I visited the security office of a regional water utility. They want a small unpiloted quadcopter with guarded rotors that flies timed rounds over pumping-station yards and fences, then returns to a dock on a pole and recharges by itself.

They will tender a framework for about 200 craft a year, with no quantity guaranteed. We should therefore tie up no more than €5,000 in tooling, and works cost should stay near €900 without the dock.

What they need:

- Day and thermal pictures, looking ahead and down.
- Six minutes of hover on a charge with 30 g of extra payload at the nose, and ready again within three hours.
- Rounds at 5 m/s, with lift of at least twice the laden weight for gusts of a few seconds.
- At most 400 g without the payload, and at most 240 × 240 × 65 mm, to pass the dock's shutter.
- The 3 inch T-mount propellers that their depot stocks.
- Brushing along a flat wall in level flight must not bring the propellers into contact with it. Hitting a fence at 5 m/s must not crush or pierce the battery.
- It must take 50 N from a hand on its back, and 50 N sideways on a guard.
- Work in showers and from 0 to 40 °C.
- Depot staff change batteries and propellers with hand tools. A switch on the outside must stop the rotors.

The dock is bought separately, so its interface is given. Its cradle has 60° walls, 10 mm deep, and will be cut to our belly's outline. Its coil sits 75 mm behind the middle of the rotors. It is made for a 35 mm receiving coil 2.5 mm above the dock's floor, in which it induces 16 to 22 V peak at 110 kHz, for up to 15 W.

**Design reasoning**

## What hover, gusts and a fence ask for

I aim for 300 g, but the list adds up to about 356 g: shell with its rims 75, other prints and foam 61, motor mounts 11, motors and propellers with the propeller screws 38, battery 92, boards 22, modules 23, other fasteners 23, wires 10, label and hook tape 1. Laden, that is 386 g, or 3.8 N.

- **Hover:** four 76 mm discs need 35 W ideally. At an assumed 36% through propeller, motor and bridge, plus 6 W of electronics, that is 104 W.
- **Battery:** 14.8 V × 0.85 Ah × 80% = 10.1 Wh, which gives 5.8 minutes, 0.2 too few. Only 5 g may still be added, see the end.
- **Fence:** the 92 g battery at 5 m/s carries 1.15 J. Stopped in an assumed 10 mm, most of it the nose giving way, it pushes with 115 N on average.

## Four rings round one battery

The battery measures 62 × 30 × 28 mm and belongs between the rotors, near the centre of mass.

| Choice | Taken | Rejected | Why |
|---|---|---|---|
| Rotor spacing | 98 mm lengthwise, 122 mm across | 98 mm square | leaves 17 mm between the 81 mm bores |
| | | 147 mm square, the size limit | fits, but needs 54 mm bridges between front and rear rings |
| Battery access | from below | lid on the back | puts a joint where rain lands |
| Guards | rims 2 mm above the blades | low outer rims | the 1.2 mm wall, 15 mm higher at the outside, adds about 10 g and takes 0.2 minutes of hover. Fingers outweigh that, see the end |
| Motor mounts | aluminium sheet | nylon spokes, one with the frame | see below |
| Airframe | printed | moulded | two moulds at an assumed €15,000 each break the tooling limit |

The 122 mm spacing leaves 41 mm between the bores. The belly is 40 mm wide there and flares to 52 mm below.

## Rotor drive

Each propeller sits directly on a 4,000 rpm/V outrunner. At full thrust it gives 2.4 N at 33,000 rpm and 9 A. That takes 33,000 / 4,000 + 9 × 0.3 Ω = 11 V, where the controller caps it.

The payload's centre lies up to 123 mm ahead of the middle. With the empty craft's centre up to 3 mm off, the laden centre lies 12 mm forward, and each front rotor carries 1.19 N.

| Per rotor | Needed | Available |
|---|---|---|
| Torque in laden hover | 21 × 1.19 / 2.4 = 10 mN m | 14 mN m continuous |
| Torque at full thrust | 21 mN m | 21 mN m peak |

Two 2 × 5 × 2.5 mm ball bearings guide the shaft, and a clip carries the thrust. Four motors draw 4 × 11 × 9 / 13.6 = 29 A, just inside the 30 A connector and fuse. The controller therefore allows under 30 A for 5 s, then under 20 A.

## Mounts that mustn't tremble

Strength is easy. A third of 2.4 N on a 33 mm spoke, 4.4 × 1.52 mm, gives about 16 MPa, against a fatigue strength of about 95 MPa. Stiffness decides, since hover turns at about 330 Hz. Aluminium is some 40 times stiffer than printed nylon, so a nylon spoke of equal width would need 1.52 × ∛40 = 5.2 mm, more than the ring's 4.6 mm depth. The mounts' own frequency, with the motor on them, has yet to be worked out and kept away from the rotors' speeds, which reach 550 Hz at full thrust. The spiders' feet are bedded in epoxy in the frame's seam, and the shell closes over them.

## Keeping the battery whole

A tray holds the battery from above with a strap and a foam pad. Foam buffers sit at both ends. In a collision the body moves 2.5 mm at most before it meets a gusseted wall, 2.4 mm thick. One aluminium foot reaches into the bay, so a nylon fender covers it, 1 mm from the battery.

## Charging below, cooling through the middle

The hatch's 1 mm floor and the 1.5 mm feet put the coil 2.5 mm above the dock. Its lower edge is bevelled to the cradle's 60°. The charger gives 16.8 V × 0.5 A = 8.4 W. With its losses and the flight board, the dock supplies about 11.3 W.

Air enters twelve belly slots under the edge of the rear rotors' wash. A bulkhead sends it up through a 30 × 8.3 mm nozzle, over the board stack and out through the hatch. The video board is switched off while the rotors stand, because nothing cools it then.

## Pieces and how they are made

| Piece | Material, process | What the process asks |
|---|---|---|
| Frame | PA12, powder print | openings that let powder out |
| Shell | ASA, filament print on its seam | support under the roof only |
| Hatch, pod, cradle, tray | ASA, filament print | one flat face on the bed |
| Motor spiders | aluminium 6061-T6, laser cut | flat, one thickness |
| Pads, cushions, buffers | foam, laser cut | flat outlines |
| Motor, flight and charge boards | FR4, varnished | holes for dampers or M2 screws |

ASA shrinks differently from nylon, by up to 0.8% over the craft. The shell's plan is drawn 0.4% large, and its screws pass through slots in the frame. Motors, propellers, battery, cameras, radios, connectors, label and hook tape are bought.

## Wires

Each motor's three wires loop below its ring and enter the belly through a rubber grommet. Signal plugs are keyed. Leads to the shell, pod and hatch have slack, so each comes 40 mm away before it is unplugged.

## Build and service

1. Fit inserts, spiders and motors to the frame.
2. Stack the boards, soldering the motor wires while the lowest lies open. Screw down the charge board in the tail, then the tray, and plug the signal leads into the boards.
3. Stick label and hook tape on the shell, close it from below, then hang the camera pod.
4. Fit the propellers before there is a battery.
5. Strap the battery in, join its main plug with the switch off, then the balance plug. Close the hatch.

A battery change takes four hatch screws, the hatch's two plugs, the strap and the battery's two plugs. A propeller takes two screws.

## Check against the brief

| Target | Verdict |
|---|---|
| 240 × 240 × 65 mm | met: 219 × 216 × 55 mm as drawn, and 236 mm long with the deepest payload |
| 400 g | met by addition: 356 g, though 19% over my own aim |
| 6 minutes with 30 g | missed: 5.8 estimated, see the end |
| Twice the laden weight | to be tested, for 5 s: the front pair limits it to 2 × 2.4 / 0.626 = 7.67 N, or 2.0 times, with hardly any reserve; a larger battery takes from that |
| 5 m/s rounds | to be tested, as are their timing and the return to the dock, which rest on software that the model doesn't show |
| Ready in three hours | to be tested: 0.85 / 0.5 = 1.7 h plus the taper |
| Day and thermal pictures | both in flight, 30° down; none from the dock. How far they see ahead and down isn't shown: the cameras' fields of view must be specified first |
| Stocked propellers | met: 76 mm in 81 mm bores, on the T-mount's two M2 screws 5 mm apart |
| Flat wall | met in level flight: the ring stands 8.5 mm beyond the tips |
| Fence at 5 m/s | to be tested, once the tray's front wall and its screws are worked out for the peak force, which exceeds the 115 N average |
| 50 N on the back | to be tested: the four 4 mm posts see only about 1 MPa, but the shell's roof is not worked out |
| 50 N on a guard | to be tested, on the raised rims too, which stand 2.5 mm from the blades |
| Showers | to be tested: closed back, seven drains, varnished boards |
| 0 to 40 °C | to be tested: the charger works only with the battery at 0 to 45 °C, so after a flight on a hot day it waits; board temperatures in flight are open too |
| Hand tools, outside switch | met: the switch in the tail cuts the gate drive of all four motors, and 1.3 and 1.5 mm hex keys fit the hatch and propeller screws |
| Dock | gap and bevel met; charging to be tested, as the hatch's shrinkage can leave the coil up to 149 × 0.8% = 1.2 mm too far forward |
| €900, €5,000 tooling | not costed; printing, flat cutting and bought motors serve it, but both sums must be priced for 200 a year before we tender |

Weak spots still open:

- The motor board depends on the wash and the current limit, and its temperature is not worked out. That has to be done for laden hover in 40 °C air.
- A 20 N fingertip on the hatch's outlets puts about 26 MPa into three thin bars, if their ends hold firmly. Printed bars must be loaded to prove it, and the floor thickened there if they crack.

## Covered blades, a payload at the nose and 0.2 minutes too few

With low outer rims the blades would stand about 12 mm above them. Twigs could reach them, and so could a wall if the craft leant more than about 35° toward it. Fingers could too, so the rims stand 2 mm above the blades' upper edges all round. The rotors stay open above, so a label on the back warns against reaching over them. Whether that is enough we must still ask the utility; if not, grilles have to be added.

A 30 × 12 mm patch of hook tape on the nose's upright face holds the 30 g. The payload wears the loop side. It may be 16 mm deep and must not hang below the shell's edge; so it stays about 50° above the cameras' axis, and above the dock's cradle.

Rims, label and tape weigh 11 g, and with them six minutes are missed. Either about 10 g has to come off the other prints, or the battery must grow; which of the two is still to be worked out, and the model that follows has neither. The laden craft must stay under 7.67 / 2 = 3.84 N, or about 391 g, to keep twice its weight in lift. That leaves a larger battery 5 g: 900 mAh at 97 g would just give 6.0 minutes. This holds up delivery to the utility.

design.py (build123d, millimetres) builds the pieces and their assembly, and ends with product, the parts list, where each made piece names the folder of its shop programs. Its other words: bodies: what moves as one, the first standing still; joins: how the copies of a body hold; joints: a tree, each at 0 in the pose drawn; holds_by: the pair that keeps a setting, or hand, or load; flexible: thin and springy; cables: drawn only; order: each copy with the way it comes from, and how far; show: about six seconds of the product at work; in_place: wound, tied or threaded where it sits; yearly: how many are made in a year; spec: the ratings, loads, sizes and flows of such a product; drives: what moves each axis; tools: tool points with their payload; balances: it walks, flies, swims or balances. Part 1 of 3:

FILE: design.py
"""Patrol quadcopter with four guarded 3 inch rotors. The nose points to -x; heights are from the seam between shell and frame."""
import math
from functools import cache

from build123d import *


# Rotors and guard rings
ROTOR_X, ROTOR_Y = 49, 61
BORE, RING = 81, 93
RIM_Z = 21.5  # 2 above the blades' upper edges, to keep fingers and twigs off them
WEB, WEB_R = 5.2, 2.5  # the bridge between a front and a rear ring
POCKET_Y, POCKET_R = 24.5, 3.5
ROTORS = [(-ROTOR_X, -ROTOR_Y), (ROTOR_X, -ROTOR_Y), (ROTOR_X, ROTOR_Y), (-ROTOR_X, ROTOR_Y)]
SPOKE_ANGLES = [-66, 108, -12, 66]  # the first of each ring's three spokes
BLADE_ANGLES = [97, 137, 316, 146]
SPINS = [-1, 1, -1, 1]  # seen from above, 1 is anticlockwise

BACK_Z, BACK_HALF = 33.4, 16.7
FLANK = [(BACK_HALF, BACK_Z), (27.5, 26.4), (43, 19.6), (61, 13.6), (85, 8.4), (110, 6.5)]  # y, z
NOSE_X, NOSE_HALF, NOSE_Z, BROW_X, NOSE_CHEEK = -112, 18.5, 17.5, -87.5, 34
TAIL_X, TAIL_CHEEK = 105, 45
ROOT_R, CORNER_R, EDGE_R, SEAM_CHAMFER = 7, 2, 0.8, 0.4
NOSE_FACET = Plane((BROW_X, 0, BACK_Z), x_dir=(0, 1, 0), z_dir=(NOSE_Z - BACK_Z, 0, BROW_X - NOSE_X))
WALL = 1.6  # flanges and cheeks
THIN, SKIN = 1.2, 1  # walls of shell, keel, pod and ribs; walls of the lower rings, and the hatch's floor
FLANK_T = 1.4  # measured upright
ROOF_Z = BACK_Z - THIN
NOZZLE_W, NOZZLE_Z = 30, 27  # the window that aims the cooling air at the video board
ROOF_RIB_XS, ROOF_RIB_H = (-1, 14), 4
# ASA shrinks by 0.3 to 0.5% and the nylon frame may be 0.3% off, so the two differ by SHRINK at most. The slicer takes no scale, so the
# shell's plan and the hatch's length carry half of that as an allowance, and cool to the frame's size; their screws go through slots
SHRINK = 0.008
ALLOWANCE = SHRINK / 2

# Frame
FRAME_X, FRAME_T = -79, 4.6  # its front end, and the depth of the lower rings
DECK_T = 1.6
KEEL_Z, KEEL_TOP_HALF, KEEL_HALF = -15.6, 20, 26
KEEL_TAPER_X, KEEL_END_X, KEEL_END_HALF, KEEL_R = 30, 98, 20.5, 3
KEEL_FLARE = math.degrees(math.atan2(KEEL_HALF - KEEL_TOP_HALF, -KEEL_Z - FRAME_T))
FLARE_Y, FLARE_Z = (KEEL_TOP_HALF + KEEL_HALF) / 2, (KEEL_Z - FRAME_T) / 2
GROMMET_XS = (-42, 8)
KEEL_INSIDE = KEEL_TOP_HALF - THIN / math.cos(math.radians(KEEL_FLARE))
DECK_WINDOWS = [  # x, y, length, width
    (-48, 0, 13, 33), (-70, 0, 14, 12), (-26, 0, 7, 22), (77, 0, 29, 22), (78, 0, 21, 34),
    *[(x, side * 15.8, 12, 4.4) for x in (-67.6, -28.4) for side in (-1, 1)]]
INLETS, VENT_PITCH, VENT_W, VENT_L = 6, 4.5, 2.2, 7  # on each side, in the rear rotor's wash
BULKHEAD_X, PHASE_Z, PHASE_SLOT = -21, -6.2, (5.6, 2.4)  # the rear motors' wires pass it by a slot each side
LAMP_Y, LAMP_Z, LAMP_D, LAMP_PITCH, LAMP_LEAD = 9.5, -9, 3, 2.5, 4

# Motor spider: three flat spokes and a pad in one plate, whose feet lie in the seam
SPOKE_W, SPOKE_T, PAD_D, PAD_ROOT_R = 4.4, 1.52, 15, 4
PAD_RELIEF = 4.6
SPOKE_FOOT_X, SPOKE_FOOT, SPOKE_FOOT_R = 42.8, (4, 9), 0.8
BOND_LINE, SPOKE_SEAT_TAPER = 0.1, 10  # round each foot

# Main switch in the keel's tail
SWITCH_Z, SWITCH_BODY, SWITCH_SEAT = -10, (11.6, 4, 5), 4
SWITCH_LEVER, SWITCH_TRAVEL = (2.5, 2, 4), 2.5
SWITCH_PIN, SWITCH_PIN_PITCH = (0.6, 0.4, 3.2), 2.5

# Hatch
BELLY_Z = -20
BEVEL_H, BEVEL_LEAN = 2.6, 30  # it slides down the 60 degree walls of the dock's cradle
FLOOR_Z = BELLY_Z + SKIN
LIP, PLAY, LEAD_IN = 1.5, 0.3, 0.4
LIP_XS, LIP_L = (-62, -10, 22), 10
OUTLET_X, OUTLET_L, OUTLETS = -38, 12, 9  # a row of slots on each side of a rib
RIB_XS, RIB_H = (OUTLET_X, BULKHEAD_X), 3
FOOT_D, FOOT_H, FOOT_POST_D = 8, 1.5, 4  # a post of the frame stands over each foot
FEET = [(x, side * y) for x, y in ((-72.5, 19.5), (61, 17)) for side in (-1, 1)]  # inside the bevel's line, clear of the cradle's walls
DRAIN_D, DRAINS = 2.5, [(x, side * y) for x, y in ((-17, 20), (35, 21), (53, 19.5)) for side in (-1, 1)]
POST_H = 4  # under the range sensor
SEAM_Z = FOOT_H - BELLY_Z  # above the floor

# Camera pod and cradle
POD_X, POD_FRONT_HALF, POD_SHOULDER_X, POD_HALF, POD_TOE_HALF = -110, 17, -95, 25, 15.5
POD_END_X = FRAME_X - 1  # it hangs on the shell, and moves aft as that shrinks
POD_FLOOR, POD_TUBE_D, POD_BORE = 2.4, 7.8, 5.4
CAMERA_TILT, CAMERA_Y, CAMERA_BACK = 30, 7.8, 12.5  # below the horizon; off the middle; its middle behind the facet
CAMERA_W, CAMERA_L, CAMERA_THREAD, LENS_D, LENS_L = 14, 10, 3.5, 9, 7  # 14 mm nano camera
CRADLE_FRONT_X, CRADLE_REAR_X, CRADLE_HALF = -93.7, -87.6, CAMERA_Y + CAMERA_W / 2 + WALL

# Grommet for the motors' leads
RUBBER_GROMMET_HOLE = 5  # hole in the panel
RUBBER_GROMMET_T = 1.5  # panel thickness
RUBBER_GROMMET_BORE = 3  # bore, for the cable
RUBBER_GROMMET_OD = 8  # flange diameter
RUBBER_GROMMET_F = 1.5  # flange thickness, each side
RUBBER_GROMMET_H = 4.5  # height over all
RUBBER_GROMMET_SKIN = 0  # skin that closes the bore at the outer face, 0 if open

# M2 fastenings
M2, M2_PITCH, M2_CLEAR, HEAD_D, HEAD_H, SUNK_D = 2, 0.4, 2.2, 3.8, 2, 4.5
PRINTED_CLEAR = 2.4
PAN_D, PAN_H = 4, 1.6  # ISO 7045
NUT_FLATS, NUT_HEX, NUT_H = 4, 1.6, 2.2  # ISO 10511
HEX_HEAD_H, STACK_SCREW_L = 1.4, 30  # ISO 4017
INSERT_D, INSERT_L, INSERT_HOLE, BOSS_D = 3, 3, 5, 6
SCREW_ANGLES = [(43, 163, 283), (135, 239, 359), (217, 337, 97), (317, 77, 197)]  # beside the spokes' feet, as near as a driver passes the keel
PEG_D, PEG_W, PEG_HOLE, PEG_H = 2.5, 1.6, 2.9, 3  # they locate the shell lengthwise, and are flattened to let it shrink across
WEBS = [(0, -ROTOR_Y), (0, ROTOR_Y)]
HATCH_SCREWS = [(x, side * y) for x, y in ((-74, 9), (92, 15)) for side in (-1, 1)]
POD_SCREWS = [(POD_END_X - 4.1, side * 19.6) for side in (-1, 1)]
POD_EAR_X, POD_SEAT_Z = POD_SCREWS[0][0] - POD_TUBE_D / 2 - 1, -4.4
CRADLE_SCREWS = [((CRADLE_FRONT_X + CRADLE_REAR_X) / 2, side * CAMERA_Y) for side in (-1, 1)]

# Motor: 1304 outrunner
BELL_D, BELL_Z, BELL_TOP, SEAT_D, SEAT_Z = 16, 2.8, 10.5, 8, 12
CAP_HOLES, CAP_HOLE_D, CAP_HOLE_R = 9, 2.4, 5.7
MOTOR_BASE_D, MOTOR_BASE_T = 14.6, 2.4
MOTOR_PCD, PROP_SCREW_PITCH = 9, 5  # the 9 mm M2 motor pattern and the T-mount of small propellers
CAP_Z, FLUX_TOP, FLUX_T = 9, 9.8, 0.5
STATOR_D, STATOR_H, STATOR_Z, TEETH, POLES, AIR_GAP = 13, 4, 3.8, 9, 12, 0.15
TUBE_D, YOKE_D, TOOTH_W, SHOE_T, SLOT_W = 6, 7.2, 1.1, 0.5, 0.9
WINDING_T, WINDING_END = 0.75, 0.9
SHAFT_D, STUD_D, STUD_L = 2, 1.5, 4.5
BEARING_D, BEARING_W, BEARING_RACE, BEARING_ZS = 5, 2.5, 3, (0.6, 5.7)  # MR52ZZ, 2 x 5 x 2.5
SHIM_T, CLIP_T, CLIP_D, CLIP_GROOVE = 0.3, 0.4, 4, 1.5  # DIN 6799 1.5
CLIP_Z = BEARING_ZS[0] - SHIM_T - CLIP_T

# Propeller
PROP_D, HUB_D, HUB_H, CAMBER = 76, 11, 7, 0.05
BLADE = [  # radius, chord, angle, lead, height, thickness
    (3.5, 6.4, 41, 0, 3.3, 1.5), (8, 8.6, 40, 0.2, 3.4, 1.3), (12.5, 10.6, 37, 0.4, 3.6, 1.1), (17, 11.2, 34, 0.4, 3.9, 1),
    (22, 10.2, 30, 0.2, 4.4, 0.9), (27.5, 8.4, 26, -0.1, 5.1, 0.8), (32, 6.8, 23, -0.3, 5.7, 0.7), (35.5, 5.4, 21, -0.4, 6.2, 0.6),
    (37.2, 4.2, 20, -0.5, 6.4, 0.5), (PROP_D / 2, 2.4, 20, -0.7, 6.4, 0.4)]

# Board stack on the 20 x 20 mm M2 pattern
STACK_X, STACK_PITCH, BOARD_T, BOARD_R = -48, 20, 1.2, 2
STACK_Z, DAMPER_D, DAMPER_NECK, DAMPER_H = 4.6, 4.6, 3, 7
STACK_HOLES = [(x * STACK_PITCH / 2, y * STACK_PITCH / 2) for x in (-1, 1) for y in (-1, 1)]
MOTOR_BOARD_Z, FLIGHT_BOARD_Z, VIDEO_BOARD_Z = (STACK_Z + k * DAMPER_H + (DAMPER_H - BOARD_T) / 2 for k in range(3))
MOTOR_BOARD, FLIGHT_BOARD, VIDEO_BOARD = (55, 35), (46, 35), (29, 29)
PHASE_XS, PHASE_Y, PHASE_HOLE = (15.2, 19.6, 24), 15.8, 1.2
POWER_AT, POWER_PITCH, POWER_HOLE = (0, 13), 5, 2  # the pigtail's pads
PLUG_GRIP = 0.04  # plugs are so much wider than their sockets
CAPACITOR_AT, CAPACITOR_D, CAPACITOR_H, CAPACITOR_PITCH, CAPACITOR_HOLE = (0, -1), 10, 16, 5, 1
SHIELD_H = 3
SH = SH_PITCH, SH_ENDS, SH_T, SH_H, SH_GRIP = 1, 2, 2.9, 4.25, 1.5  # JST SH header, and how far its plug stands out
XH = XH_PITCH, XH_ENDS, XH_T, XH_H, XH_GRIP = 2.5, 2.4, 5.75, 7, 2.8  # JST XH
XH_OFFSET = XH_T / 2 - 2.35  # its pins stand 2.35 from one side of its shroud
SIGNAL_SOCKET_X = -24.5
FLIGHT_SOCKETS = {  # x, y, ways; the video board's supply is switched, so its plug has a count of its own
    "motors": (-19.5, -10.5, 8), "video": (-19.5, 0.5, 5), "range": (-19.5, 9.5, 4),
    "receiver": (19.5, -12.4, 4), "satellite": (19.5, -3.2, 6), "charger": (19.5, 9, 10)}
CAMERA_SOCKET_Y, COAX_AT, COAX_STUD, COAX_PLUG = 3.8, (0, 13.2), (2, 1.2), (2.8, 1.9)  # on the video board; U.FL, across and high

# The Amass XT30 pair, on its leads in a clip under the deck
XT30_X, XT30_Z = -35.6, -13  # where socket and plug meet
XT30_PITCH, XT30_BODY, XT30_KEY, XT30_H = 5, (10.2, 5.2), 1.5, 10.4
XT30_WALL, XT30_DEPTH, XT30_GRIP, SLEEVE_D, SLEEVE_L = 0.6, 5.5, 6, 3.4, 5
CLIP_W, CLIP_ROOT_Z, BARB = 4, -6, 0.5

# Battery and its tray
BATTERY_X, BATTERY_Z, BATTERY, BATTERY_R = 20.5, -13, (62, 30, 28), 2.5
TAB_HOOD = (2.5, 24, 8)  # over the tabs at its front end; it lies under the deck, with 7 free ahead of it
BATTERY_TOP, HOOD_Z = BATTERY_Z + BATTERY[2], BATTERY_Z + BATTERY_R + TAB_HOOD[2] / 2
FOAM, FOAM_R, FOAM_SQUEEZE = (50, 24, 3), 3, 0.8
BUFFER, BUFFER_SQUEEZE = (14, 28, FOAM[2]), 0.5  # on the tray's end walls; they bear on the cells' body
BAY_X, BAY = BATTERY_X, (BATTERY[0] + 2 * (BUFFER[2] - BUFFER_SQUEEZE), 2 * KEEL_INSIDE)  # takes a pack 1 longer and 2 wider, with its strap
FENDER_Y, FENDER_L, FENDER_H, FENDER_R = BATTERY[1] / 2 + 1, 26, 3, 2  # on the bay's left wall, behind the strap
CUSHION, CUSHION_PITCH = (16, 24, BATTERY_Z - FLOOR_Z), 36  # on the hatch, each side of the strap
TRAY_Z = BATTERY_TOP + FOAM[2] - FOAM_SQUEEZE
TRAY_TOP = TRAY_Z + THIN
TRAY_POSTS = [(BAY_X + end * (BAY[0] + BOSS_D) / 2, side * 12) for end in (-1, 1) for side in (-1, 1)]
TRAY_W, TRAY_RIB, TRAY_WINDOW, TRAY_WINDOW_PITCH = 37.6, 6, (20, 9), (38, 16)
BAFFLE_X, BAFFLE_W = BAY_X - (BAY[0] + THIN) / 2, 46  # the tray's front wall closes the hull below the nozzle
STOP_T, GUSSET_L = 2.4, 14  # the front wall between its posts, and its gussets: they stop the battery in a collision
STOP_SEAT = 1.6  # the front posts stand on bosses, and their screws' heads lie so deep in the deck, away from the battery's hood
STRAP_W, STRAP_T, STRAP_SLOT = 12, 1.5, (13, 2.2)
THERMISTOR_X, THERMISTOR, THERMISTOR_ROOT, THERMISTOR_HOLE = BAY_X + BAY[0] / 2 - PLAY, (25, 3.6, 0.5), 5, (4.6, 3.4)

# Charge board, on the deck in the tail
CHARGE_X, CHARGE_Z, CHARGE_BOARD, CHARGE_PITCH = 81.5, 1.6, (38, 36), (31, 29)
CHARGE_HOLES = [(x * CHARGE_PITCH[0] / 2, y * CHARGE_PITCH[1] / 2) for x in (-1, 1) for y in (-1, 1)]
CHARGE_SOCKETS = {"charge board": (-15.8, -4, 10), "thermistor": (-15.8, 7, 2)}  # x, y, ways
BALANCE_AT, COIL_AT, TAIL_AT, USB_AT = (-9, -3.5), (-9, 9.5), (0, -11), (0, 0)  # on its underside, facing the hatch
BALANCE_TURN, COIL_TURN = 90, -90  # the coil's socket turns its narrow side to the deck's edge
BALANCE_WAYS, COIL_WAYS, TAIL_WAYS, XH_PIN, XH_HOLE = 5, 2, 6, 0.64, 0.95
BAROMETER_AT, STATIC_BOSS_D, STATIC_ROOM_H, STATIC_PORT_D, STATIC_PORT_X = (14.5, 0), 9.4, 2.4, 1.6, 101.5
ORING_BORE, ORING_CORD, ORING_SEAT = 4, 1.5, 1.2

# Modules
COIL_X, COIL_D, FERRITE_D, COIL_T, FERRITE_T, FERRITE_SLOT = 75, 35, 37, 1.2, 0.8, 4
RANGE_X, RANGE_BOARD, RANGE_PITCH, RANGE_OPTICS = -64, (12, 22), 16, (5, 8)
SATELLITE_X, SATELLITE, PATCH_T = 82, (18, 18, 7), 4
RECEIVER, RECEIVER_SEAT = (10, 10, 3.5), (8, 8, 3)
RECEIVER_AT = (83, -25.3, RECEIVER_SEAT[2])  # in the tail's cheek, above the seam, with only nylon under it
ANTENNA_DROP, ANTENNA = 14, (30, 10, 0.4)  # under the nose's facet, so far down from the brow
LABEL, LABEL_X = (50, 25, 0.1), -45  # on the flat back
TAPE, TAPE_Z, PAYLOAD_X = (30, 12, 1.5), 8.5, -123  # on the nose's upright face; the centre of a payload 16 deep
POWER_WIRE, PHASE_WIRE, BALANCE_WIRE, SIGNAL_WIRE = 2.2, 1.1, 1, 0.6  # 18, 24, 26 and 30 AWG, thin-walled
COAX, LITZ = 0.8, 1
COLOURS = ("red", "black", "yellow", "white", "green", "blue", "orange", "grey", "brown", "purple")

BEND = 4.5  # diameters
PIGTAIL_LOOPS = [(-59.5, (-61.5, 9, -6.5), -2), (-60.5, (-61, 15.5, -8), 1)]  # of minus and plus: how far forward, a corner, and where it turns up
LEAD_ANGLES = [114, 198, 168, -114]  # where the leads leave each motor: a multiple of 90 from its first spoke
LEAD_LOOPS = [  # of a front and a rear motor: radius, turn from that angle, height, spacing of the wires
    [(5.4, 0, 1.8, 1.15), (13, 0, 1.4, 1.3), (22, -14, -2.5, 1.5)],
    [(5.4, 0, 1.8, 1.15), (14, 6, 1.2, 1.3), (23.5, -10, -8.5, 2.2), (24, -48, -10, 2)]]

ON, UNDER = (Align.CENTER, Align.CENTER, Align.MIN), (Align.CENTER, Align.CENTER, Align.MAX)


def tan(degrees):
    return math.tan(math.radians(degrees))


def polar(radius, degrees, about=(0, 0)):
    return about[0] + radius * math.cos(math.radians(degrees)), about[1] + radius * math.sin(math.radians(degrees))


def level(z):
    return Plane.XY.offset(z)


def mirrored(half):
    """A closed outline from its half on the -y side."""
    return [*half, *[(x, -y) for x, y in reversed(half)]]


def shifted(points, x):
    return [(x + u, v) for u, v in points]


def row(centre, pitch, count):
    return [(centre[0] + (k - (count - 1) / 2) * pitch, centre[1]) for k in range(count)]


def column(centre, pitch, count):
    return [(x, y) for y, x in row(centre[::-1], pitch, count)]


def at_height(points, z):
    return [(x, y, z) for x, y in points]


def with_allowance(points):
    return [(x * (1 + ALLOWANCE), y * (1 + ALLOWANCE)) for x, y in points]


RING_SCREWS = [polar((BORE + RING) / 4, angle, centre) for centre, angles in zip(ROTORS, SCREW_ANGLES) for angle in angles]
FRAME_SCREWS = with_allowance(RING_SCREWS)
HATCH_ALLOWANCE = ALLOWANCE * (KEEL_END_X - HATCH_SCREWS[0][0])
STACK_SCREWS = shifted(STACK_HOLES, STACK_X)
RANGE_SCREWS = [(RANGE_X, side * RANGE_PITCH / 2) for side in (-1, 1)]
CHARGE_SCREWS = shifted(CHARGE_HOLES, CHARGE_X)
STATIC_X = CHARGE_X + BAROMETER_AT[0]
SPIDER_PLACES = [Pos(*centre) * Rot(0, 0, angle) for centre, angle in zip(ROTORS, SPOKE_ANGLES)]
MOTOR_PLACES = [Pos(*centre) * Rot(0, 0, angle + 45) for centre, angle in zip(ROTORS, LEAD_ANGLES)]
FACET = Plane((POD_X - BELLY_Z / 2 * tan(CAMERA_TILT), 0, BELLY_Z / 2), x_dir=(0, 1, 0), z_dir=(-1, 0, -tan(CAMERA_TILT)))
CAMERA_PLACES = [FACET.location * Pos(side * CAMERA_Y, 0, -CAMERA_BACK) for side in (-1, 1)]


def on_flare(x, side):
    """A place half-way down the keel's sloping side, z pointing out of it."""
    return Plane((x, side * FLARE_Y, FLARE_Z), x_dir=(1, 0, 0), z_dir=(0, side, tan(KEEL_FLARE))).location


GROMMET_PLACES = [on_flare(GROMMET_XS[x > 0], math.copysign(1, y)) for x, y in ROTORS]
LAMP_PLACES = [Pos(KEEL_END_X - THIN - 1, side * LAMP_Y, LAMP_Z) * Rot(0, 90, 0) for side in (-1, 1)]
SWITCH_PLACE = Plane((KEEL_END_X - THIN - SWITCH_BODY[2], 0, SWITCH_Z), x_dir=(0, 1, 0), z_dir=(1, 0, 0)).location


# Outlines that several pieces share

@cache
def airframe_plan():
    """Fuselage, rings and webs from above."""
    nose_reach, tail_reach = 29, 21  # each cheek runs on until it lies inside its ring
    with BuildSketch() as plan:
        Polygon(*mirrored([
            (NOSE_X, -NOSE_HALF), (NOSE_X + nose_reach, -NOSE_HALF - nose_reach * tan(NOSE_CHEEK)), (-ROTOR_X, -POCKET_Y),
            (ROTOR_X, -POCKET_Y), (TAIL_X - tail_reach, -BACK_HALF - tail_reach * tan(TAIL_CHEEK)), (TAIL_X, -BACK_HALF)]), align=None)
        with Locations(*ROTORS):
            Circle(RING / 2)
            Circle(BORE / 2, mode=Mode.SUBTRACT)
        with Locations(*WEBS):
            Rectangle(2 * ROTOR_X - (RING + BORE) / 2, WEB)
        fillet([v for v in plan.vertices() if abs(v.X) < WEB and abs(abs(abs(v.Y) - ROTOR_Y) - WEB / 2) < 0.01], WEB_R)
        fillet([v for v in plan.vertices() if abs(v.X) < ROTOR_X and abs(abs(v.Y) - POCKET_Y) < 0.01], POCKET_R)
        fillet([v for v in plan.vertices() if abs(v.X) > ROTOR_X and POCKET_Y < abs(v.Y) < ROTOR_Y - RING / 4], ROOT_R)
        fillet(plan.vertices().group_by(Axis.X)[0] + plan.vertices().group_by(Axis.X)[-1], CORNER_R)
    return plan.sketch


@cache
def shell_plan():
    with BuildSketch() as plan:
        add(airframe_plan())
        scale(by=1 + ALLOWANCE, about=(0, 0, 0))
    return plan.sketch


def hollow_plan(plan, wall):
    """The room inside the walls of a plan, clear of the solid webs."""
    face = plan.face()
    with BuildSketch() as room:
        add(Face(face.outer_wire().offset_2d(-wall)))
        for opening in face.inner_wires():
            add(Face(opening.offset_2d(wall)), mode=Mode.SUBTRACT)
        with Locations(*WEBS):
            Circle(WEB, mode=Mode.SUBTRACT)
    return room.sketch


def flank_section(drop):
    """The section across the craft: a hollow sweep down to each side, from a crown that the flat back is cut from."""
    right = [(y, z - drop) for y, z in FLANK]
    left = [(-y, z) for y, z in right]
    with BuildSketch(Plane.YZ) as section:
        with BuildLine():
            sweep_down = Spline(*right)
            Polyline(right[-1], (right[-1][0], -1), (left[-1][0], -1), left[-1])
            Spline(*left)
            TangentArc(right[0], left[0], tangent=-(sweep_down % 0))
        make_face()
    return section.sketch


def keel_plan(inset, z, longer=0):
    with BuildSketch(level(z)) as plan:
        Polygon(*mirrored([(FRAME_X, -KEEL_HALF), (KEEL_TAPER_X, -KEEL_HALF), (KEEL_END_X + longer, -KEEL_END_HALF)]), align=None)
        fillet(plan.vertices().group_by(Axis.X)[-1], KEEL_R)
        if inset:
            offset(amount=-inset)
    return plan.sketch


def keel_body(inset, top):
    """The belly from the hatch's seam up to top: boat-shaped from below, its sides leaning in under the rings."""
    side = inset / math.cos(math.radians(KEEL_FLARE))
    with BuildPart() as keel:
        extrude(keel_plan(inset, KEEL_Z), amount=top - KEEL_Z)
        with BuildSketch(Plane.YZ):
            half = [(KEEL_HALF - side, KEEL_Z), (KEEL_TOP_HALF - side, -FRAME_T), (KEEL_TOP_HALF - side, 0)]
            Polygon(*half, *[(-y, z) for y, z in reversed(half)], align=None)
        extrude(amount=TAIL_X, both=True, mode=Mode.INTERSECT)
    return keel.part


def pod_plan(inset, z):
    with BuildSketch(level(z)) as plan:
        Polygon(*mirrored([(POD_X, -POD_FRONT_HALF), (POD_SHOULDER_X, -POD_HALF), (POD_END_X, -POD_HALF)]), align=None)
        if inset:
            offset(amount=-inset)
    return plan.sketch


def rim_edges(builder):
    """The edges where an upward face meets a wall."""
    edges = [e for f in builder.faces() if f.normal_at().Z > 0.3 for e in f.edges()]
    return [e for e in edges if edges.count(e) == 1]


def insert_holes(points, z):
    """Holes for heat-set inserts that enter from below at height z."""
    with BuildPart() as holes:
        with Locations(*at_height(points, z)):
            Cylinder(INSERT_D / 2, INSERT_HOLE, align=ON)
    return holes.part


def countersinks(points, z, depth):
    """Holes for countersunk screws that enter from below at height z."""
    with BuildPart() as holes:
        with Locations(*at_height(points, z)):
            Cone(SUNK_D / 2, PRINTED_CLEAR / 2, (SUNK_D - PRINTED_CLEAR) / 2, align=ON)
            Cylinder(PRINTED_CLEAR / 2, depth, align=ON)
    return holes.part


# Printed pieces

def make_shell():
    with BuildPart() as room:
        extrude(hollow_plan(shell_plan(), THIN), amount=BACK_Z)
        extrude(flank_section(FLANK_T), amount=-NOSE_X, both=True, mode=Mode.INTERSECT)
        split(bisect_by=level(ROOF_Z), keep=Keep.BOTTOM)
        split(bisect_by=NOSE_FACET.offset(-THIN), keep=Keep.BOTTOM)
        with BuildSketch(Plane.YZ.offset(BAFFLE_X)):  # the wall above the tray's, with the nozzle in it
            with Locations((0, TRAY_TOP + PLAY)):
                Rectangle(2 * POCKET_Y + THIN, BACK_Z, align=ON[1:])
                Rectangle(NOZZLE_W, NOZZLE_Z - TRAY_TOP - PLAY, align=ON[1:], mode=Mode.SUBTRACT)
        extrude(amount=THIN / 2, both=True, mode=Mode.SUBTRACT)
        with Locations(*[(x, 0, ROOF_Z - ROOF_RIB_H) for x in ROOF_RIB_XS]):
            Box(THIN, 2 * POCKET_Y, 2 * ROOF_RIB_H, align=ON, mode=Mode.SUBTRACT)
        with BuildSketch():  # the flange that carries the camera pod, with an ear for each screw
            with Locations((FRAME_X, 0)):
                Rectangle(FRAME_X - NOSE_X, 2 * (ROTOR_Y - RING / 4), align=(Align.MAX, Align.CENTER))
            add(pod_plan(WALL - PLAY, 0), mode=Mode.SUBTRACT)
            with Locations((POD_EAR_X, 0)):
                Rectangle(FRAME_X - POD_EAR_X, 2 * POD_HALF, align=(Align.MIN, Align.CENTER))
                Rectangle(FRAME_X - POD_EAR_X, 2 * POD_SCREWS[1][1] - POD_TUBE_D, align=(Align.MIN, Align.CENTER), mode=Mode.SUBTRACT)
        extrude(amount=WALL, mode=Mode.SUBTRACT)
        with Locations(*FRAME_SCREWS, *POD_SCREWS):
            Cylinder(BOSS_D / 2, INSERT_HOLE + THIN, align=ON, mode=Mode.SUBTRACT)
    with BuildPart() as outside:  # the flanks, and a disc over each rotor that leaves a rim round its bore
        extrude(flank_section(0), amount=1 - NOSE_X, both=True)
        with Locations(*with_allowance(ROTORS)):
            Cylinder(BORE / 2 * (1 + ALLOWANCE) + THIN, RIM_Z, align=ON)
    with BuildPart() as shell:
        extrude(shell_plan(), amount=2 * BACK_Z)
        add(outside.part, mode=Mode.INTERSECT)
        split(bisect_by=NOSE_FACET, keep=Keep.BOTTOM)
        fillet([e for e in rim_edges(shell)  # all but those at the bores, where the rims are too thin for it
                if all(math.dist(tuple(e @ 0.5)[:2], centre) > (BORE + RING) / 4 for centre in with_allowance(ROTORS))], EDGE_R)
        split(bisect_by=level(BACK_Z), keep=Keep.BOTTOM)
        chamfer(shell.faces().sort_by(Axis.Z)[0].edges(), SEAM_CHAMFER)
        add(room.part, mode=Mode.SUBTRACT)
        add(insert_holes(FRAME_SCREWS + POD_SCREWS, 0), mode=Mode.SUBTRACT)
        with Locations(*with_allowance(WEBS)):
            Cylinder(PEG_HOLE / 2, PEG_H + 1, align=ON, mode=Mode.SUBTRACT)
    return shell.part


def spoke_seat():
    """The pocket for a spoke's foot, which lies along +x: it runs out into the bore, and widens toward the seam."""
    with BuildPart() as seat:
        with BuildSketch(level(-SPOKE_T)):
            with Locations((SPOKE_FOOT_X + SPOKE_FOOT[0] / 2 + BOND_LINE, 0)):
                RectangleRounded(2 * SPOKE_FOOT[0], SPOKE_FOOT[1] + 2 * BOND_LINE, SPOKE_FOOT_R, align=(Align.MAX, Align.CENTER))
        extrude(amount=SPOKE_T, taper=-SPOKE_SEAT_TAPER)
    return seat.part


def frame_plan():
    """The airframe's plan without the nose."""
    with BuildSketch() as plan:
        add(airframe_plan())
        with BuildSketch(mode=Mode.PRIVATE) as nose:
            with Locations((FRAME_X, 0)):
                Rectangle(-NOSE_X, 2 * ROTOR_Y, align=(Align.MAX, Align.CENTER))
            with Locations(*ROTORS):
                Circle(RING / 2, mode=Mode.SUBTRACT)
        add(nose.sketch, mode=Mode.SUBTRACT)
    return plan.sketch


def bulkhead():
    """Closes the keel between air inlets and outlets, so that the air goes up, through the nozzle, over the boards and down again."""
    with BuildPart() as wall:
        with BuildSketch(Plane.YZ.offset(BULKHEAD_X)):
            Rectangle(2 * KEEL_HALF, -KEEL_Z, align=(Align.CENTER, Align.MAX))
            with Locations((-PHASE_Y, PHASE_Z), (PHASE_Y, PHASE_Z)):
                SlotOverall(*PHASE_SLOT, rotation=90, mode=Mode.SUBTRACT)
            with Locations((0, KEEL_Z)):  # the battery's pair lifts out of this notch
                RectangleRounded(XT30_PITCH + SLEEVE_D, XT30_Z + HOOD_Z - 2 * KEEL_Z, POWER_WIRE / 2, mode=Mode.SUBTRACT)
        extrude(amount=THIN / 2, both=True)
        add(keel_body(THIN / 2, -DECK_T), mode=Mode.INTERSECT)
    return wall.part


def foot_posts():
    with BuildPart() as posts:
        with Locations(*FEET):
            Cylinder(FOOT_POST_D / 2, -KEEL_Z, align=UNDER)
        add(keel_body(THIN / 2, -DECK_T), mode=Mode.INTERSECT)
    return posts.part


def plug_clip():
    """Two arms under the deck. Their barbs are ramped both ways, so that the XT30 pair is pushed in and pulled out by hand."""
    half, top, bottom = XT30_BODY[0] / 2, XT30_Z + XT30_BODY[1] / 2, XT30_Z - XT30_BODY[1] / 2
    arms = [[(side * y, z) for y, z in (
        (half + THIN, -DECK_T), (half + THIN, edge - 3 * BARB), (half + BARB, edge - 3 * BARB), (half - BARB, edge - BARB), (half, edge),
        (half, CLIP_ROOT_Z), (half - XT30_KEY, CLIP_ROOT_Z), (half - XT30_KEY, top))] for side, edge in ((-1, bottom + XT30_KEY), (1, bottom))]
    with BuildPart() as clip:
        with BuildSketch(Plane.YZ.offset(XT30_X + XT30_GRIP / 2)):
            Polygon(*arms[0], *reversed(arms[1]), align=None)
        extrude(amount=CLIP_W / 2, both=True)
    return clip.part


def battery_fender():
    """Covers the rear left spider's inner foot, which reaches into the bay, so that the cells meet no metal. Its ramp leads the battery past it."""
    with BuildPart() as fender:
        with BuildSketch(Plane.YZ.offset(BAY_X + BAY[0] / 2)):
            Polygon((-FENDER_Y, 0), (-KEEL_TOP_HALF, 0), (-KEEL_TOP_HALF, FENDER_Y - KEEL_TOP_HALF - FENDER_H), (-FENDER_Y, -FENDER_H), align=None)
        extrude(amount=-FENDER_L)
        front = fender.faces().sort_by(Axis.X)[0]
        fillet([e for e in front.edges() if e.center().Y > -KEEL_INSIDE and e.center().Z < -SKIN], FENDER_R)
    return fender.part


def static_port():
    """The seat of the O-ring, the barometer's own room within it, and the passage from there to the still air under the tail."""
    room_z = CHARGE_Z - STATIC_ROOM_H
    way = Vector(STATIC_PORT_X - STATIC_X, 0, -FRAME_T - room_z)
    with BuildPart() as port:
        with Locations((STATIC_X, 0, CHARGE_Z)):
            Cylinder(ORING_BORE / 2 + ORING_CORD + PLAY / 2, ORING_SEAT, align=UNDER)
            Cylinder(ORING_BORE / 2, STATIC_ROOM_H, align=UNDER)
        with Locations(Plane((STATIC_X, 0, room_z), z_dir=way)):
            Cylinder(STATIC_PORT_D / 2, way.length + STATIC_PORT_D, align=ON)
    return port.part


def make_frame():
    with BuildPart() as frame:
        extrude(frame_plan(), amount=-FRAME_T)
        fillet([e for e in frame.faces().sort_by(Axis.Z)[0].outer_wire().edges() if e.length > BORE], EDGE_R)
        with BuildSketch():  # rings and cheeks are open below, so they hold no water, and the shell stands on their flat top
            add(hollow_plan(frame_plan(), SKIN))
            with Locations(*RING_SCREWS):
                Circle(BOSS_D / 2, mode=Mode.SUBTRACT)
            with Locations((FRAME_X, 0)):
                Rectangle(KEEL_END_X - FRAME_X, 2 * KEEL_TOP_HALF, align=(Align.MIN, Align.CENTER), mode=Mode.SUBTRACT)
                Rectangle(TAIL_X - FRAME_X, BOSS_D, align=(Align.MIN, Align.CENTER), mode=Mode.SUBTRACT)  # round the static port
        channels = extrude(amount=SKIN - FRAME_T, mode=Mode.PRIVATE)
        with Locations((0, 0, -SKIN)):
            add(channels, mode=Mode.SUBTRACT)
        with Locations(*SPIDER_PLACES):  # a floor under each spoke's foot
            with PolarLocations(SPOKE_FOOT_X + SKIN / 4, 3):
                Box(SPOKE_FOOT[0] + SKIN / 2, SPOKE_FOOT[1] + 2 * THIN, SPOKE_T + THIN, align=UNDER)
        add(keel_body(0, -FRAME_T))
        add(keel_body(THIN, -DECK_T), mode=Mode.SUBTRACT)
        add(bulkhead())
        add(plug_clip())
        with BuildSketch():  # windows in the deck; the keel's flare leads the battery into its bay
            with Locations((BAY_X, 0)):
                Rectangle(*BAY)
            for x, y, length, width in DECK_WINDOWS:
                with Locations((x, y)):
                    RectangleRounded(length, width, 2)
        extrude(amount=-DECK_T, mode=Mode.SUBTRACT)
        add(battery_fender())
        with BuildSketch():  # pegs
            with Locations(*WEBS):
                SlotOverall(PEG_D, PEG_W)
        extrude(amount=PEG_H)
        chamfer(frame.edges().group_by(Axis.Z)[-1], LEAD_IN)
        with Locations(*at_height(STACK_SCREWS, STACK_Z)):  # each insert sits on a shoulder, which its screw draws it against
            Cylinder(BOSS_D / 2, STACK_Z + DECK_T, align=UNDER)
            Cylinder(INSERT_D / 2, INSERT_L, align=UNDER, mode=Mode.SUBTRACT)
            Cylinder(PRINTED_CLEAR / 2, STACK_Z + DECK_T, align=UNDER, mode=Mode.SUBTRACT)
        with Locations(*at_height(HATCH_SCREWS, 0)):
            Cylinder(BOSS_D / 2, -KEEL_Z, align=UNDER)
        add(insert_holes(HATCH_SCREWS, KEEL_Z), mode=Mode.SUBTRACT)
        with Locations(*at_height(CHARGE_SCREWS, CHARGE_Z)):
            Cylinder(BOSS_D / 2, CHARGE_Z + FRAME_T - SKIN, align=UNDER)
            Cylinder(INSERT_D / 2, INSERT_L + 1, align=UNDER, mode=Mode.SUBTRACT)
        with Locations((STATIC_X, 0, CHARGE_Z)):
            Cylinder(STATIC_BOSS_D / 2, CHARGE_Z + FRAME_T - SKIN, align=UNDER)
        add(static_port(), mode=Mode.SUBTRACT)
        with BuildSketch():  # the shell's screws have slots that run toward its middle, and the tray's rear ones toward its front
            for middle, end in zip(RING_SCREWS, FRAME_SCREWS):
                SlotCenterPoint(middle, end, PRINTED_CLEAR)
            for x, y in TRAY_POSTS[2:]:
                SlotCenterPoint((x - ALLOWANCE * (x - TRAY_POSTS[0][0]), y), (x, y), PRINTED_CLEAR)
        extrude(amount=-FRAME_T, mode=Mode.SUBTRACT)
        with Locations(*at_height(TRAY_POSTS[:2], -DECK_T)):
            Cylinder(BOSS_D / 2, DECK_T + STOP_SEAT, align=ON)
            Cylinder(SUNK_D / 2, STOP_SEAT, align=ON, mode=Mode.SUBTRACT)
        add(countersinks(TRAY_POSTS[:2], STOP_SEAT - DECK_T, DECK_T), mode=Mode.SUBTRACT)
        with Locations(*SPIDER_PLACES):
            with PolarLocations(0, 3):
                add(spoke_seat(), mode=Mode.SUBTRACT)
        with Locations(RECEIVER_AT):
            Box(*RECEIVER_SEAT, align=UNDER)
        with Locations(*GROMMET_PLACES):
            Cylinder(RUBBER_GROMMET_OD / 2 + PLAY, RUBBER_GROMMET_T, align=UNDER)
            Cylinder(RUBBER_GROMMET_HOLE / 2, 3 * WALL, mode=Mode.SUBTRACT)
        with Locations(*[on_flare(ROTOR_X, side) for side in (-1, 1)]):  # air inlets
            with GridLocations(VENT_PITCH, 0, INLETS, 1):
                Box(VENT_W, VENT_L, 4 * WALL, mode=Mode.SUBTRACT)
        add(foot_posts())
        with Locations(*LAMP_PLACES):
            Cylinder((LAMP_D + PLAY) / 2, 2 * WALL, align=ON, mode=Mode.SUBTRACT)
        with Locations(SWITCH_PLACE * Pos(0, 0, SWITCH_BODY[2])):  # a collar round the switch, and the slot for its lever
            Box(SWITCH_BODY[0] + PLAY + 2 * SKIN, SWITCH_BODY[1] + PLAY + 2 * SKIN, SWITCH_SEAT, align=UNDER)
            Box(SWITCH_BODY[0] + PLAY, SWITCH_BODY[1] + PLAY, SWITCH_SEAT, align=UNDER, mode=Mode.SUBTRACT)
            Box(SWITCH_LEVER[0] + SWITCH_TRAVEL + 1, SWITCH_LEVER[1] + 1, THIN, align=ON, mode=Mode.SUBTRACT)
    return frame.part


def hatch_body(inset, bottom):
    """The hatch from its seam down to bottom, bevelled all round."""
    knee_z = BELLY_Z + BEVEL_H
    with BuildPart() as body:
        knee = keel_plan(inset, knee_z, HATCH_ALLOWANCE)
        extrude(knee, amount=KEEL_Z - knee_z)
        loft([knee, keel_plan(inset + (knee_z - bottom) * tan(BEVEL_LEAN), bottom, HATCH_ALLOWANCE)], ruled=True)
    return body.part


def make_hatch():
    with BuildPart() as hatch:
        add(hatch_body(0, BELLY_Z))
        add(hatch_body(THIN, FLOOR_Z), mode=Mode.SUBTRACT)
        lip_y, root_y = KEEL_INSIDE + KEEL_HALF - KEEL_TOP_HALF - LIP * tan(KEEL_FLARE) - PLAY, KEEL_HALF - THIN
        with BuildSketch(Plane.YZ) as lip:  # tabs that locate the hatch inside the keel
            Polygon((lip_y - THIN, FLOOR_Z), (root_y, FLOOR_Z), (root_y, KEEL_Z - PLAY), (lip_y, KEEL_Z - PLAY), (lip_y, KEEL_Z + LIP - LEAD_IN),
                    (lip_y - LEAD_IN, KEEL_Z + LIP), (lip_y - THIN, KEEL_Z + LIP), align=None)
            mirror(about=Plane.YZ)
        tabs = extrude(amount=LIP_L / 2, both=True, mode=Mode.PRIVATE)
        with Locations(*[(x, 0) for x in LIP_XS]):
            add(tabs)
        with Locations(*at_height(HATCH_SCREWS, FLOOR_Z)):
            Cylinder(BOSS_D / 2, KEEL_Z - FLOOR_Z, align=ON)
        with Locations(*at_height(FEET, FLOOR_Z)):
            Cylinder(FOOT_POST_D / 2, KEEL_Z - FLOOR_Z, align=ON)
        with Locations(*at_height(RANGE_SCREWS, FLOOR_Z)):
            Cylinder(BOSS_D / 2, POST_H, align=ON)
            Cylinder(INSERT_D / 2, POST_H, align=ON, mode=Mode.SUBTRACT)
        with BuildSketch(level(FLOOR_Z)):  # a ring centres the coil; water leaves by its gaps
            with Locations((COIL_X, 0)):
                Circle(FERRITE_D / 2 + PLAY + SKIN)
                Circle(FERRITE_D / 2 + PLAY, mode=Mode.SUBTRACT)
                with PolarLocations(FERRITE_D / 2, 2, 120, 240):
                    Rectangle(BOSS_D, BOSS_D, mode=Mode.SUBTRACT)
        extrude(amount=COIL_T + FERRITE_T)
        with BuildSketch(level(FLOOR_Z)):  # cross ribs: one runs between the outlets, one meets the keel's bulkhead
            with Locations(*[(x, 0) for x in RIB_XS]):
                Rectangle(WALL, 2 * KEEL_HALF)
            add(keel_plan(THIN / 2, 0), mode=Mode.INTERSECT)
        extrude(amount=RIB_H)
        with BuildSketch(level(BELLY_Z)):
            with Locations((OUTLET_X, 0)):  # air and the buzzer's sound leave under the motor board
                with GridLocations(OUTLET_L + 2 * WALL, VENT_PITCH, 2, OUTLETS):
                    SlotOverall(OUTLET_L, VENT_W)
            with Locations((RANGE_X, 0)):
                RectangleRounded(RANGE_OPTICS[0] + 1, RANGE_OPTICS[1] + 1, 0.5)
            with Locations(*DRAINS, (COIL_X, 0)):  # rain that comes in with the air
                Circle(DRAIN_D / 2)
        extrude(amount=SKIN, mode=Mode.SUBTRACT)
        add(countersinks(HATCH_SCREWS[:2], BELLY_Z, KEEL_Z - BELLY_Z), mode=Mode.SUBTRACT)
        for x, y in HATCH_SCREWS[2:]:  # the rear countersinks are slots
            for z, width in ((BELLY_Z, SUNK_D), (BELLY_Z + (SUNK_D - PRINTED_CLEAR) / 2, PRINTED_CLEAR), (KEEL_Z, PRINTED_CLEAR)):
                with BuildSketch(level(z)):
                    SlotCenterPoint((x + HATCH_ALLOWANCE, y), (x, y), width)
            loft(ruled=True, mode=Mode.SUBTRACT)
    return hatch.part


def make_camera_pod():
    toe_x = POD_X - BELLY_Z * tan(CAMERA_TILT)
    heel_x = toe_x + (POD_HALF - POD_TOE_HALF) * (POD_SHOULDER_X - POD_X) / (POD_HALF - POD_FRONT_HALF)
    with BuildPart() as outside:
        add(pod_plan(0, 0))
        with BuildSketch(level(BELLY_Z)):
            Polygon(*mirrored([(toe_x, -POD_TOE_HALF), (heel_x, -POD_HALF), (POD_END_X, -POD_HALF)]), align=None)
        loft(ruled=True)
    with BuildPart() as lip:  # enters the shell's flange
        extrude(pod_plan(WALL, -3 * LIP), amount=4 * LIP)
        chamfer(lip.faces().sort_by(Axis.Z)[-1].edges(), LEAD_IN)
        extrude(pod_plan(WALL + THIN, -3 * LIP), amount=4 * LIP, mode=Mode.SUBTRACT)
        split(bisect_by=Plane.YZ.offset(POD_EAR_X - PLAY), keep=Keep.BOTTOM)
        split(bisect_by=FACET.offset(-THIN / 2), keep=Keep.BOTTOM)
    with BuildPart() as pod:
        add(outside.part)
        offset(amount=-THIN, openings=pod.faces().sort_by(Axis.Z)[-1], kind=Kind.INTERSECTION)
        add(split(outside.part, level(BELLY_Z + POD_FLOOR), Keep.BOTTOM, mode=Mode.PRIVATE))
        add(lip.part)
        with Locations(*at_height(POD_SCREWS, BELLY_Z + POD_FLOOR)):
            Cylinder(POD_TUBE_D / 2, -BELLY_Z - POD_FLOOR, align=ON)
        with Locations(*at_height(POD_SCREWS, BELLY_Z)):
            Cylinder(POD_BORE / 2, POD_SEAT_Z - BELLY_Z - (POD_BORE - SUNK_D) / 2, align=ON, mode=Mode.SUBTRACT)
            Cone(POD_BORE / 2 + LEAD_IN, POD_BORE / 2, LEAD_IN, align=ON, mode=Mode.SUBTRACT)
        with Locations(*at_height(POD_SCREWS, POD_SEAT_Z)):
            Cone(POD_BORE / 2, SUNK_D / 2, (POD_BORE - SUNK_D) / 2, align=UNDER, mode=Mode.SUBTRACT)
        add(countersinks(POD_SCREWS, POD_SEAT_Z, -POD_SEAT_Z), mode=Mode.SUBTRACT)
        add(countersinks(CRADLE_SCREWS, BELLY_Z, POD_FLOOR), mode=Mode.SUBTRACT)
        with Locations(FACET):  # the lenses look through the front facet
            with GridLocations(2 * CAMERA_Y, 0, 2, 1):
                Cylinder(LENS_D / 2 + LEAD_IN, 2 * WALL, align=UNDER, mode=Mode.SUBTRACT)
    return pod.part

def make_camera_cradle():
    foot_z = BELLY_Z + POD_FLOOR
    with BuildPart() as cradle:
        with BuildSketch(Plane.XZ):
            knee_z, cheek_x = foot_z + INSERT_L + 1, CAMERA_PLACES[0].position.X - 4
            Polygon((CRADLE_FRONT_X, foot_z), (CRADLE_REAR_X, foot_z), (CRADLE_REAR_X, 0), (cheek_x, 0),
                    (cheek_x, knee_z + (CRADLE_FRONT_X - cheek_x) / tan(CAMERA_TILT)), (CRADLE_FRONT_X, knee_z), align=None)
        extrude(amount=CRADLE_HALF, both=True)
        for place, side in zip(CAMERA_PLACES, (-1, 1)):  # a camera lies on its pocket's floor, and its screw draws it to the cheek
            with Locations(place * Pos(-side * PLAY / 2, -PLAY / 2)):
                Box(CAMERA_W + PLAY, CAMERA_W + PLAY, 3 * CAMERA_L, mode=Mode.SUBTRACT)
        with Locations(FACET.location * Pos(0, 0, -CAMERA_BACK)):
            Cylinder(PRINTED_CLEAR / 2, 3 * CAMERA_W, rotation=(0, 90, 0), mode=Mode.SUBTRACT)
        add(insert_holes(CRADLE_SCREWS, foot_z), mode=Mode.SUBTRACT)
    return cradle.part


def make_battery_tray():
    with BuildPart() as tray:
        with Locations((BAY_X, 0, TRAY_TOP)):  # a roof with a rib all round, which the battery lies between
            Box(BAY[0] + 2 * THIN, TRAY_W, THIN + TRAY_RIB, align=UNDER)
        with Locations((BAY_X, 0, TRAY_Z)):
            Box(BAY[0], TRAY_W - 2 * THIN, TRAY_RIB, align=UNDER, mode=Mode.SUBTRACT)
        with Locations((BAY_X + BAY[0] / 2, 0, TRAY_Z)):  # the thermistor's plug passes through the rib
            Box(4 * THIN, *THERMISTOR_HOLE, align=UNDER, mode=Mode.SUBTRACT)
        with Locations((BAFFLE_X, 0)):
            Box(THIN, BAFFLE_W, TRAY_TOP, align=ON)
        with Locations((BAY_X - BAY[0] / 2, 0)):  # the battery's front stop
            Box(STOP_T, 2 * TRAY_POSTS[1][1], TRAY_TOP, align=(Align.MAX, Align.CENTER, Align.MIN))
        with BuildSketch(Plane.XZ.offset((TRAY_W - THIN) / 2)):
            Polygon((BAFFLE_X, 0), (BAFFLE_X + THIN, 0), (BAFFLE_X + GUSSET_L, TRAY_Z - TRAY_RIB), (BAFFLE_X, TRAY_Z - TRAY_RIB), align=None)
        gusset = extrude(amount=THIN / 2, both=True)
        mirror(gusset, about=Plane.XZ)
        with Locations((BAY_X + BAY[0] / 2, 0)):  # its rear stop
            Box(THIN, 2 * TRAY_POSTS[1][1], TRAY_Z - TRAY_RIB, align=(Align.MIN, Align.CENTER, Align.MIN))
        with BuildSketch(level(TRAY_Z)):
            with Locations((BATTERY_X, 0)):
                with GridLocations(0, BATTERY[1] + STRAP_SLOT[1], 1, 2):
                    Rectangle(*STRAP_SLOT)
                with GridLocations(*TRAY_WINDOW_PITCH, 2, 2):
                    RectangleRounded(*TRAY_WINDOW, 2)
        extrude(amount=THIN, mode=Mode.SUBTRACT)
        with Locations(*TRAY_POSTS):
            Cylinder(BOSS_D / 2, TRAY_TOP, align=ON)
            Cylinder(INSERT_D / 2, TRAY_Z, align=ON, mode=Mode.SUBTRACT)
        with Locations(*TRAY_POSTS[:2]):
            Cylinder(BOSS_D / 2 + PLAY, STOP_SEAT, align=ON, mode=Mode.SUBTRACT)
    return tray.part


# Pieces cut from sheet

def foam_pad(size):
    with BuildPart() as pad:
        with BuildSketch():
            RectangleRounded(*size[:2], FOAM_R)
        extrude(amount=size[2])
    return pad.part


def make_battery_pad():
    return foam_pad(FOAM)


def make_battery_cushion():  # takes the battery in a hard landing
    return foam_pad(CUSHION)


def make_battery_buffer():  # takes the battery in a collision
    return foam_pad(BUFFER)


def make_motor_spider():
    """The first spoke lies along +x."""
    with BuildPart() as spider:
        with BuildSketch() as plan:
            Circle(PAD_D / 2)
            with PolarLocations(0, 3):
                Rectangle(SPOKE_FOOT_X, SPOKE_W, align=(Align.MIN, Align.CENTER))
            fillet([v for v in plan.vertices() if Vector(v).length < PAD_D], PAD_ROOT_R)
            with PolarLocations(SPOKE_FOOT_X, 3):
                Rectangle(*SPOKE_FOOT)
            fillet([v for v in plan.vertices() if Vector(v).length > BORE / 2], SPOKE_FOOT_R)
            Circle(PAD_RELIEF / 2, mode=Mode.SUBTRACT)
            with PolarLocations(MOTOR_PCD / 2, 4, 45):  # the 9 mm M2 motor pattern
                Circle(M2_CLEAR / 2, mode=Mode.SUBTRACT)
        extrude(amount=SPOKE_T)
    return spider.part


# Circuit boards, bare

def bare_board(size, mounts, mount_d, leads=()):
    with BuildPart() as board:
        with BuildSketch():
            RectangleRounded(*size, BOARD_R)
            with Locations(*mounts):
                Circle(mount_d / 2, mode=Mode.SUBTRACT)
            for points, d in leads:
                with Locations(*points):
                    Circle(d / 2, mode=Mode.SUBTRACT)
        extrude(amount=BOARD_T)
    return board.part


def make_motor_board():
    phases = [(end * x, side * PHASE_Y) for x in PHASE_XS for end in (-1, 1) for side in (-1, 1)]
    return bare_board(MOTOR_BOARD, STACK_HOLES, DAMPER_NECK, [
        (phases, PHASE_HOLE), (row(POWER_AT, POWER_PITCH, 2), POWER_HOLE), (row(CAPACITOR_AT, CAPACITOR_PITCH, 2), CAPACITOR_HOLE)])


def make_flight_board():
    return bare_board(FLIGHT_BOARD, STACK_HOLES, DAMPER_NECK)


def make_charge_board():
    return bare_board(CHARGE_BOARD, CHARGE_HOLES, M2_CLEAR, [(column(BALANCE_AT, XH_PITCH, BALANCE_WAYS) + column(COIL_AT, XH_PITCH, COIL_WAYS), XH_HOLE)])


# The motor, a bought unit: its base stands on z = 0

def make_motor_base():
    with BuildPart() as base:
        with BuildSketch():
            Circle(MOTOR_BASE_D / 2)
            with PolarLocations(MOTOR_BASE_D / 2, 4, 45):
                Circle(MOTOR_BASE_D / 6, mode=Mode.SUBTRACT)
        extrude(amount=MOTOR_BASE_T)
        Cylinder(YOKE_D / 2 - 0.2, STATOR_Z, align=ON)  # the stator's shoulder
        Cylinder(TUBE_D / 2, BEARING_ZS[1] + BEARING_W, align=ON)
        Cylinder(BEARING_D / 2 - 0.4, SEAT_Z, align=ON, mode=Mode.SUBTRACT)
        Cylinder(BEARING_D / 2, BEARING_ZS[0] + BEARING_W, align=ON, mode=Mode.SUBTRACT)
        with Locations((0, 0, BEARING_ZS[1])):
            Cylinder(BEARING_D / 2, BEARING_W, align=ON, mode=Mode.SUBTRACT)
        with PolarLocations(MOTOR_PCD / 2, 4):
            Cylinder(M2 / 2, STATOR_Z, align=ON, mode=Mode.SUBTRACT)
    return base.part


def make_stator_core():
    with BuildPart() as core:
        with BuildSketch(level(STATOR_Z)):
            Circle(STATOR_D / 2)
            Circle(STATOR_D / 2 - SHOE_T, mode=Mode.SUBTRACT)
            with PolarLocations(STATOR_D / 2, TEETH, 180 / TEETH):
                Rectangle(4 * SHOE_T, SLOT_W, mode=Mode.SUBTRACT)
            with PolarLocations(0, TEETH):
                Rectangle((STATOR_D - SHOE_T) / 2, TOOTH_W, align=(Align.MIN, Align.CENTER))
            Circle(YOKE_D / 2)
            Circle(TUBE_D / 2, mode=Mode.SUBTRACT)
        extrude(amount=STATOR_H)
    return core.part


def make_stator_winding():
    with BuildPart() as coil:
        with BuildSketch(Plane.YZ.offset(YOKE_D / 2 + 0.1)):
            with Locations((0, STATOR_Z + STATOR_H / 2)):
                RectangleRounded(TOOTH_W + 2 * WINDING_T, STATOR_H + 2 * WINDING_END, WINDING_END)
                Rectangle(TOOTH_W, STATOR_H, mode=Mode.SUBTRACT)
        extrude(amount=(STATOR_D - YOKE_D) / 2 - SHOE_T - 0.3)
    with BuildPart() as winding:
        add(tube(YOKE_D + 3, YOKE_D + 1.5, STATOR_Z - WINDING_END + 0.1, WINDING_END / 2))  # the wires from coil to coil
        with PolarLocations(0, TEETH):
            add(coil.part)
    return winding.part


def tube(outside, inside, z, height):
    with BuildPart() as ring:
        with BuildSketch(level(z)):
            Circle(outside / 2)
            Circle(inside / 2, mode=Mode.SUBTRACT)
        extrude(amount=height)
    return ring.part


def make_bearing_outer():  # with its shields
    return tube(BEARING_D, BEARING_RACE + 0.1, 0, BEARING_W)


def make_bearing_inner():
    return tube(BEARING_RACE, SHAFT_D, 0, BEARING_W)


def make_flux_ring():
    return tube(BELL_D, BELL_D - 2 * FLUX_T, BELL_Z, FLUX_TOP - BELL_Z)


def make_shaft_shim():
    return tube(BEARING_RACE, SHAFT_D, CLIP_Z + CLIP_T, SHIM_T)


def make_magnet():
    with BuildPart() as magnet:
        with BuildSketch(Plane.XZ):
            with Locations((STATOR_D / 2 + AIR_GAP, STATOR_Z + STATOR_H / 2)):
                Rectangle((BELL_D - STATOR_D) / 2 - FLUX_T - AIR_GAP, STATOR_H + 0.4, align=(Align.MIN, Align.CENTER))
        revolve(axis=Axis.Z, revolution_arc=0.8 * 360 / POLES)
    return magnet.part


def make_bell_cap():
    with BuildPart() as cap:
        with BuildSketch(Plane.XZ):
            race_z = BEARING_ZS[1] + BEARING_W
            Polygon((SHAFT_D / 2, race_z), (BEARING_RACE / 2 - 0.1, race_z), (BEARING_RACE / 2 - 0.1, CAP_Z), (BELL_D / 2 - FLUX_T, CAP_Z),
                    (BELL_D / 2 - FLUX_T, FLUX_TOP), (BELL_D / 2, FLUX_TOP), (BELL_D / 2, BELL_TOP - 0.3), (BELL_D / 2 - 0.3, BELL_TOP),
                    (SEAT_D / 2, BELL_TOP), (SEAT_D / 2, SEAT_Z), (SHAFT_D / 2, SEAT_Z), align=None)
        revolve(axis=Axis.Z)
        with PolarLocations(CAP_HOLE_R, CAP_HOLES):
            Cylinder(CAP_HOLE_D / 2, SEAT_Z, align=ON, mode=Mode.SUBTRACT)
        with PolarLocations(PROP_SCREW_PITCH / 2, 2):
            Cylinder(M2 / 2, SEAT_Z, align=ON, mode=Mode.SUBTRACT)
    return cap.part


def make_motor_shaft():
    with BuildPart() as shaft:
        with Locations((0, 0, CLIP_Z - 0.6)):
            Cylinder(SHAFT_D / 2, SEAT_Z - CLIP_Z + 0.6, align=ON)
        with Locations((0, 0, SEAT_Z)):
            Cylinder(STUD_D / 2, STUD_L, align=ON)
        chamfer(shaft.edges().group_by(Axis.Z)[0] + shaft.edges().group_by(Axis.Z)[-1], 0.2)
        add(tube(CLIP_D, CLIP_GROOVE, CLIP_Z, CLIP_T), mode=Mode.SUBTRACT)
    return shaft.part


def make_shaft_clip():
    with BuildPart() as clip:
        add(tube(CLIP_D, CLIP_GROOVE, CLIP_Z, CLIP_T))
        Box(CLIP_D, 0.85 * CLIP_GROOVE, CLIP_D, align=(Align.MIN, Align.CENTER, Align.CENTER), mode=Mode.SUBTRACT)
    return clip.part


# Propellers, bought

def blade_section(radius, chord, angle, lead, height, thickness):
    """A cambered aerofoil, its leading edge toward +y and up."""
    stations = [(0.5, 0), (0.44, 0.33), (0.22, 0.5), (-0.1, 0.42), (-0.35, 0.24), (-0.5, 0.12)]  # along the chord, half thickness
    camber = [CAMBER * chord * (1 - 4 * u * u) for u, _ in stations]
    upper = [(u * chord, c + t * thickness) for (u, t), c in zip(stations, camber)]
    lower = [(u * chord, c - t * thickness) for (u, t), c in zip(stations, camber)]
    with BuildSketch(Plane.YZ.offset(radius) * Pos(lead, height) * Rot(0, 0, angle)) as section:
        with BuildLine():
            Spline(*reversed(upper), *lower[1:])
            Line(lower[-1], upper[-1])
        make_face()
    return section.sketch


def make_propeller_anticlockwise():
    with BuildPart() as blade:
        loft([blade_section(*station) for station in BLADE])
    with BuildPart() as propeller:
        Cylinder(HUB_D / 2, HUB_H, rotation=(0, 0, 60), align=ON)
        fillet(propeller.edges().filter_by(GeomType.CIRCLE), 0.4)
        with PolarLocations(0, 3):
            add(blade.part)
        Cylinder(STUD_D / 2, HUB_H, align=ON, mode=Mode.SUBTRACT)
        with PolarLocations(PROP_SCREW_PITCH / 2, 2):
            Cylinder(M2_CLEAR / 2, HUB_H, align=ON, mode=Mode.SUBTRACT)
    return propeller.part


def make_propeller_clockwise():
    with BuildPart() as propeller:
        add(mirror(make_propeller_anticlockwise(), about=Plane.XZ, mode=Mode.PRIVATE))
    return propeller.part


# Bought modules

def block(size, radius):
    with BuildPart() as module:
        Box(*size, align=ON)
        fillet(module.edges().filter_by(Axis.Z), radius)
    return module.part


def make_battery():
    with BuildPart() as battery:
        Box(*BATTERY, align=ON)
        fillet(battery.edges().filter_by(Axis.X), BATTERY_R)
        with Locations((-BATTERY[0] / 2, 0, HOOD_Z - BATTERY_Z)):
            Box(*TAB_HOOD, align=(Align.MAX, Align.CENTER, Align.CENTER))
    return battery.part
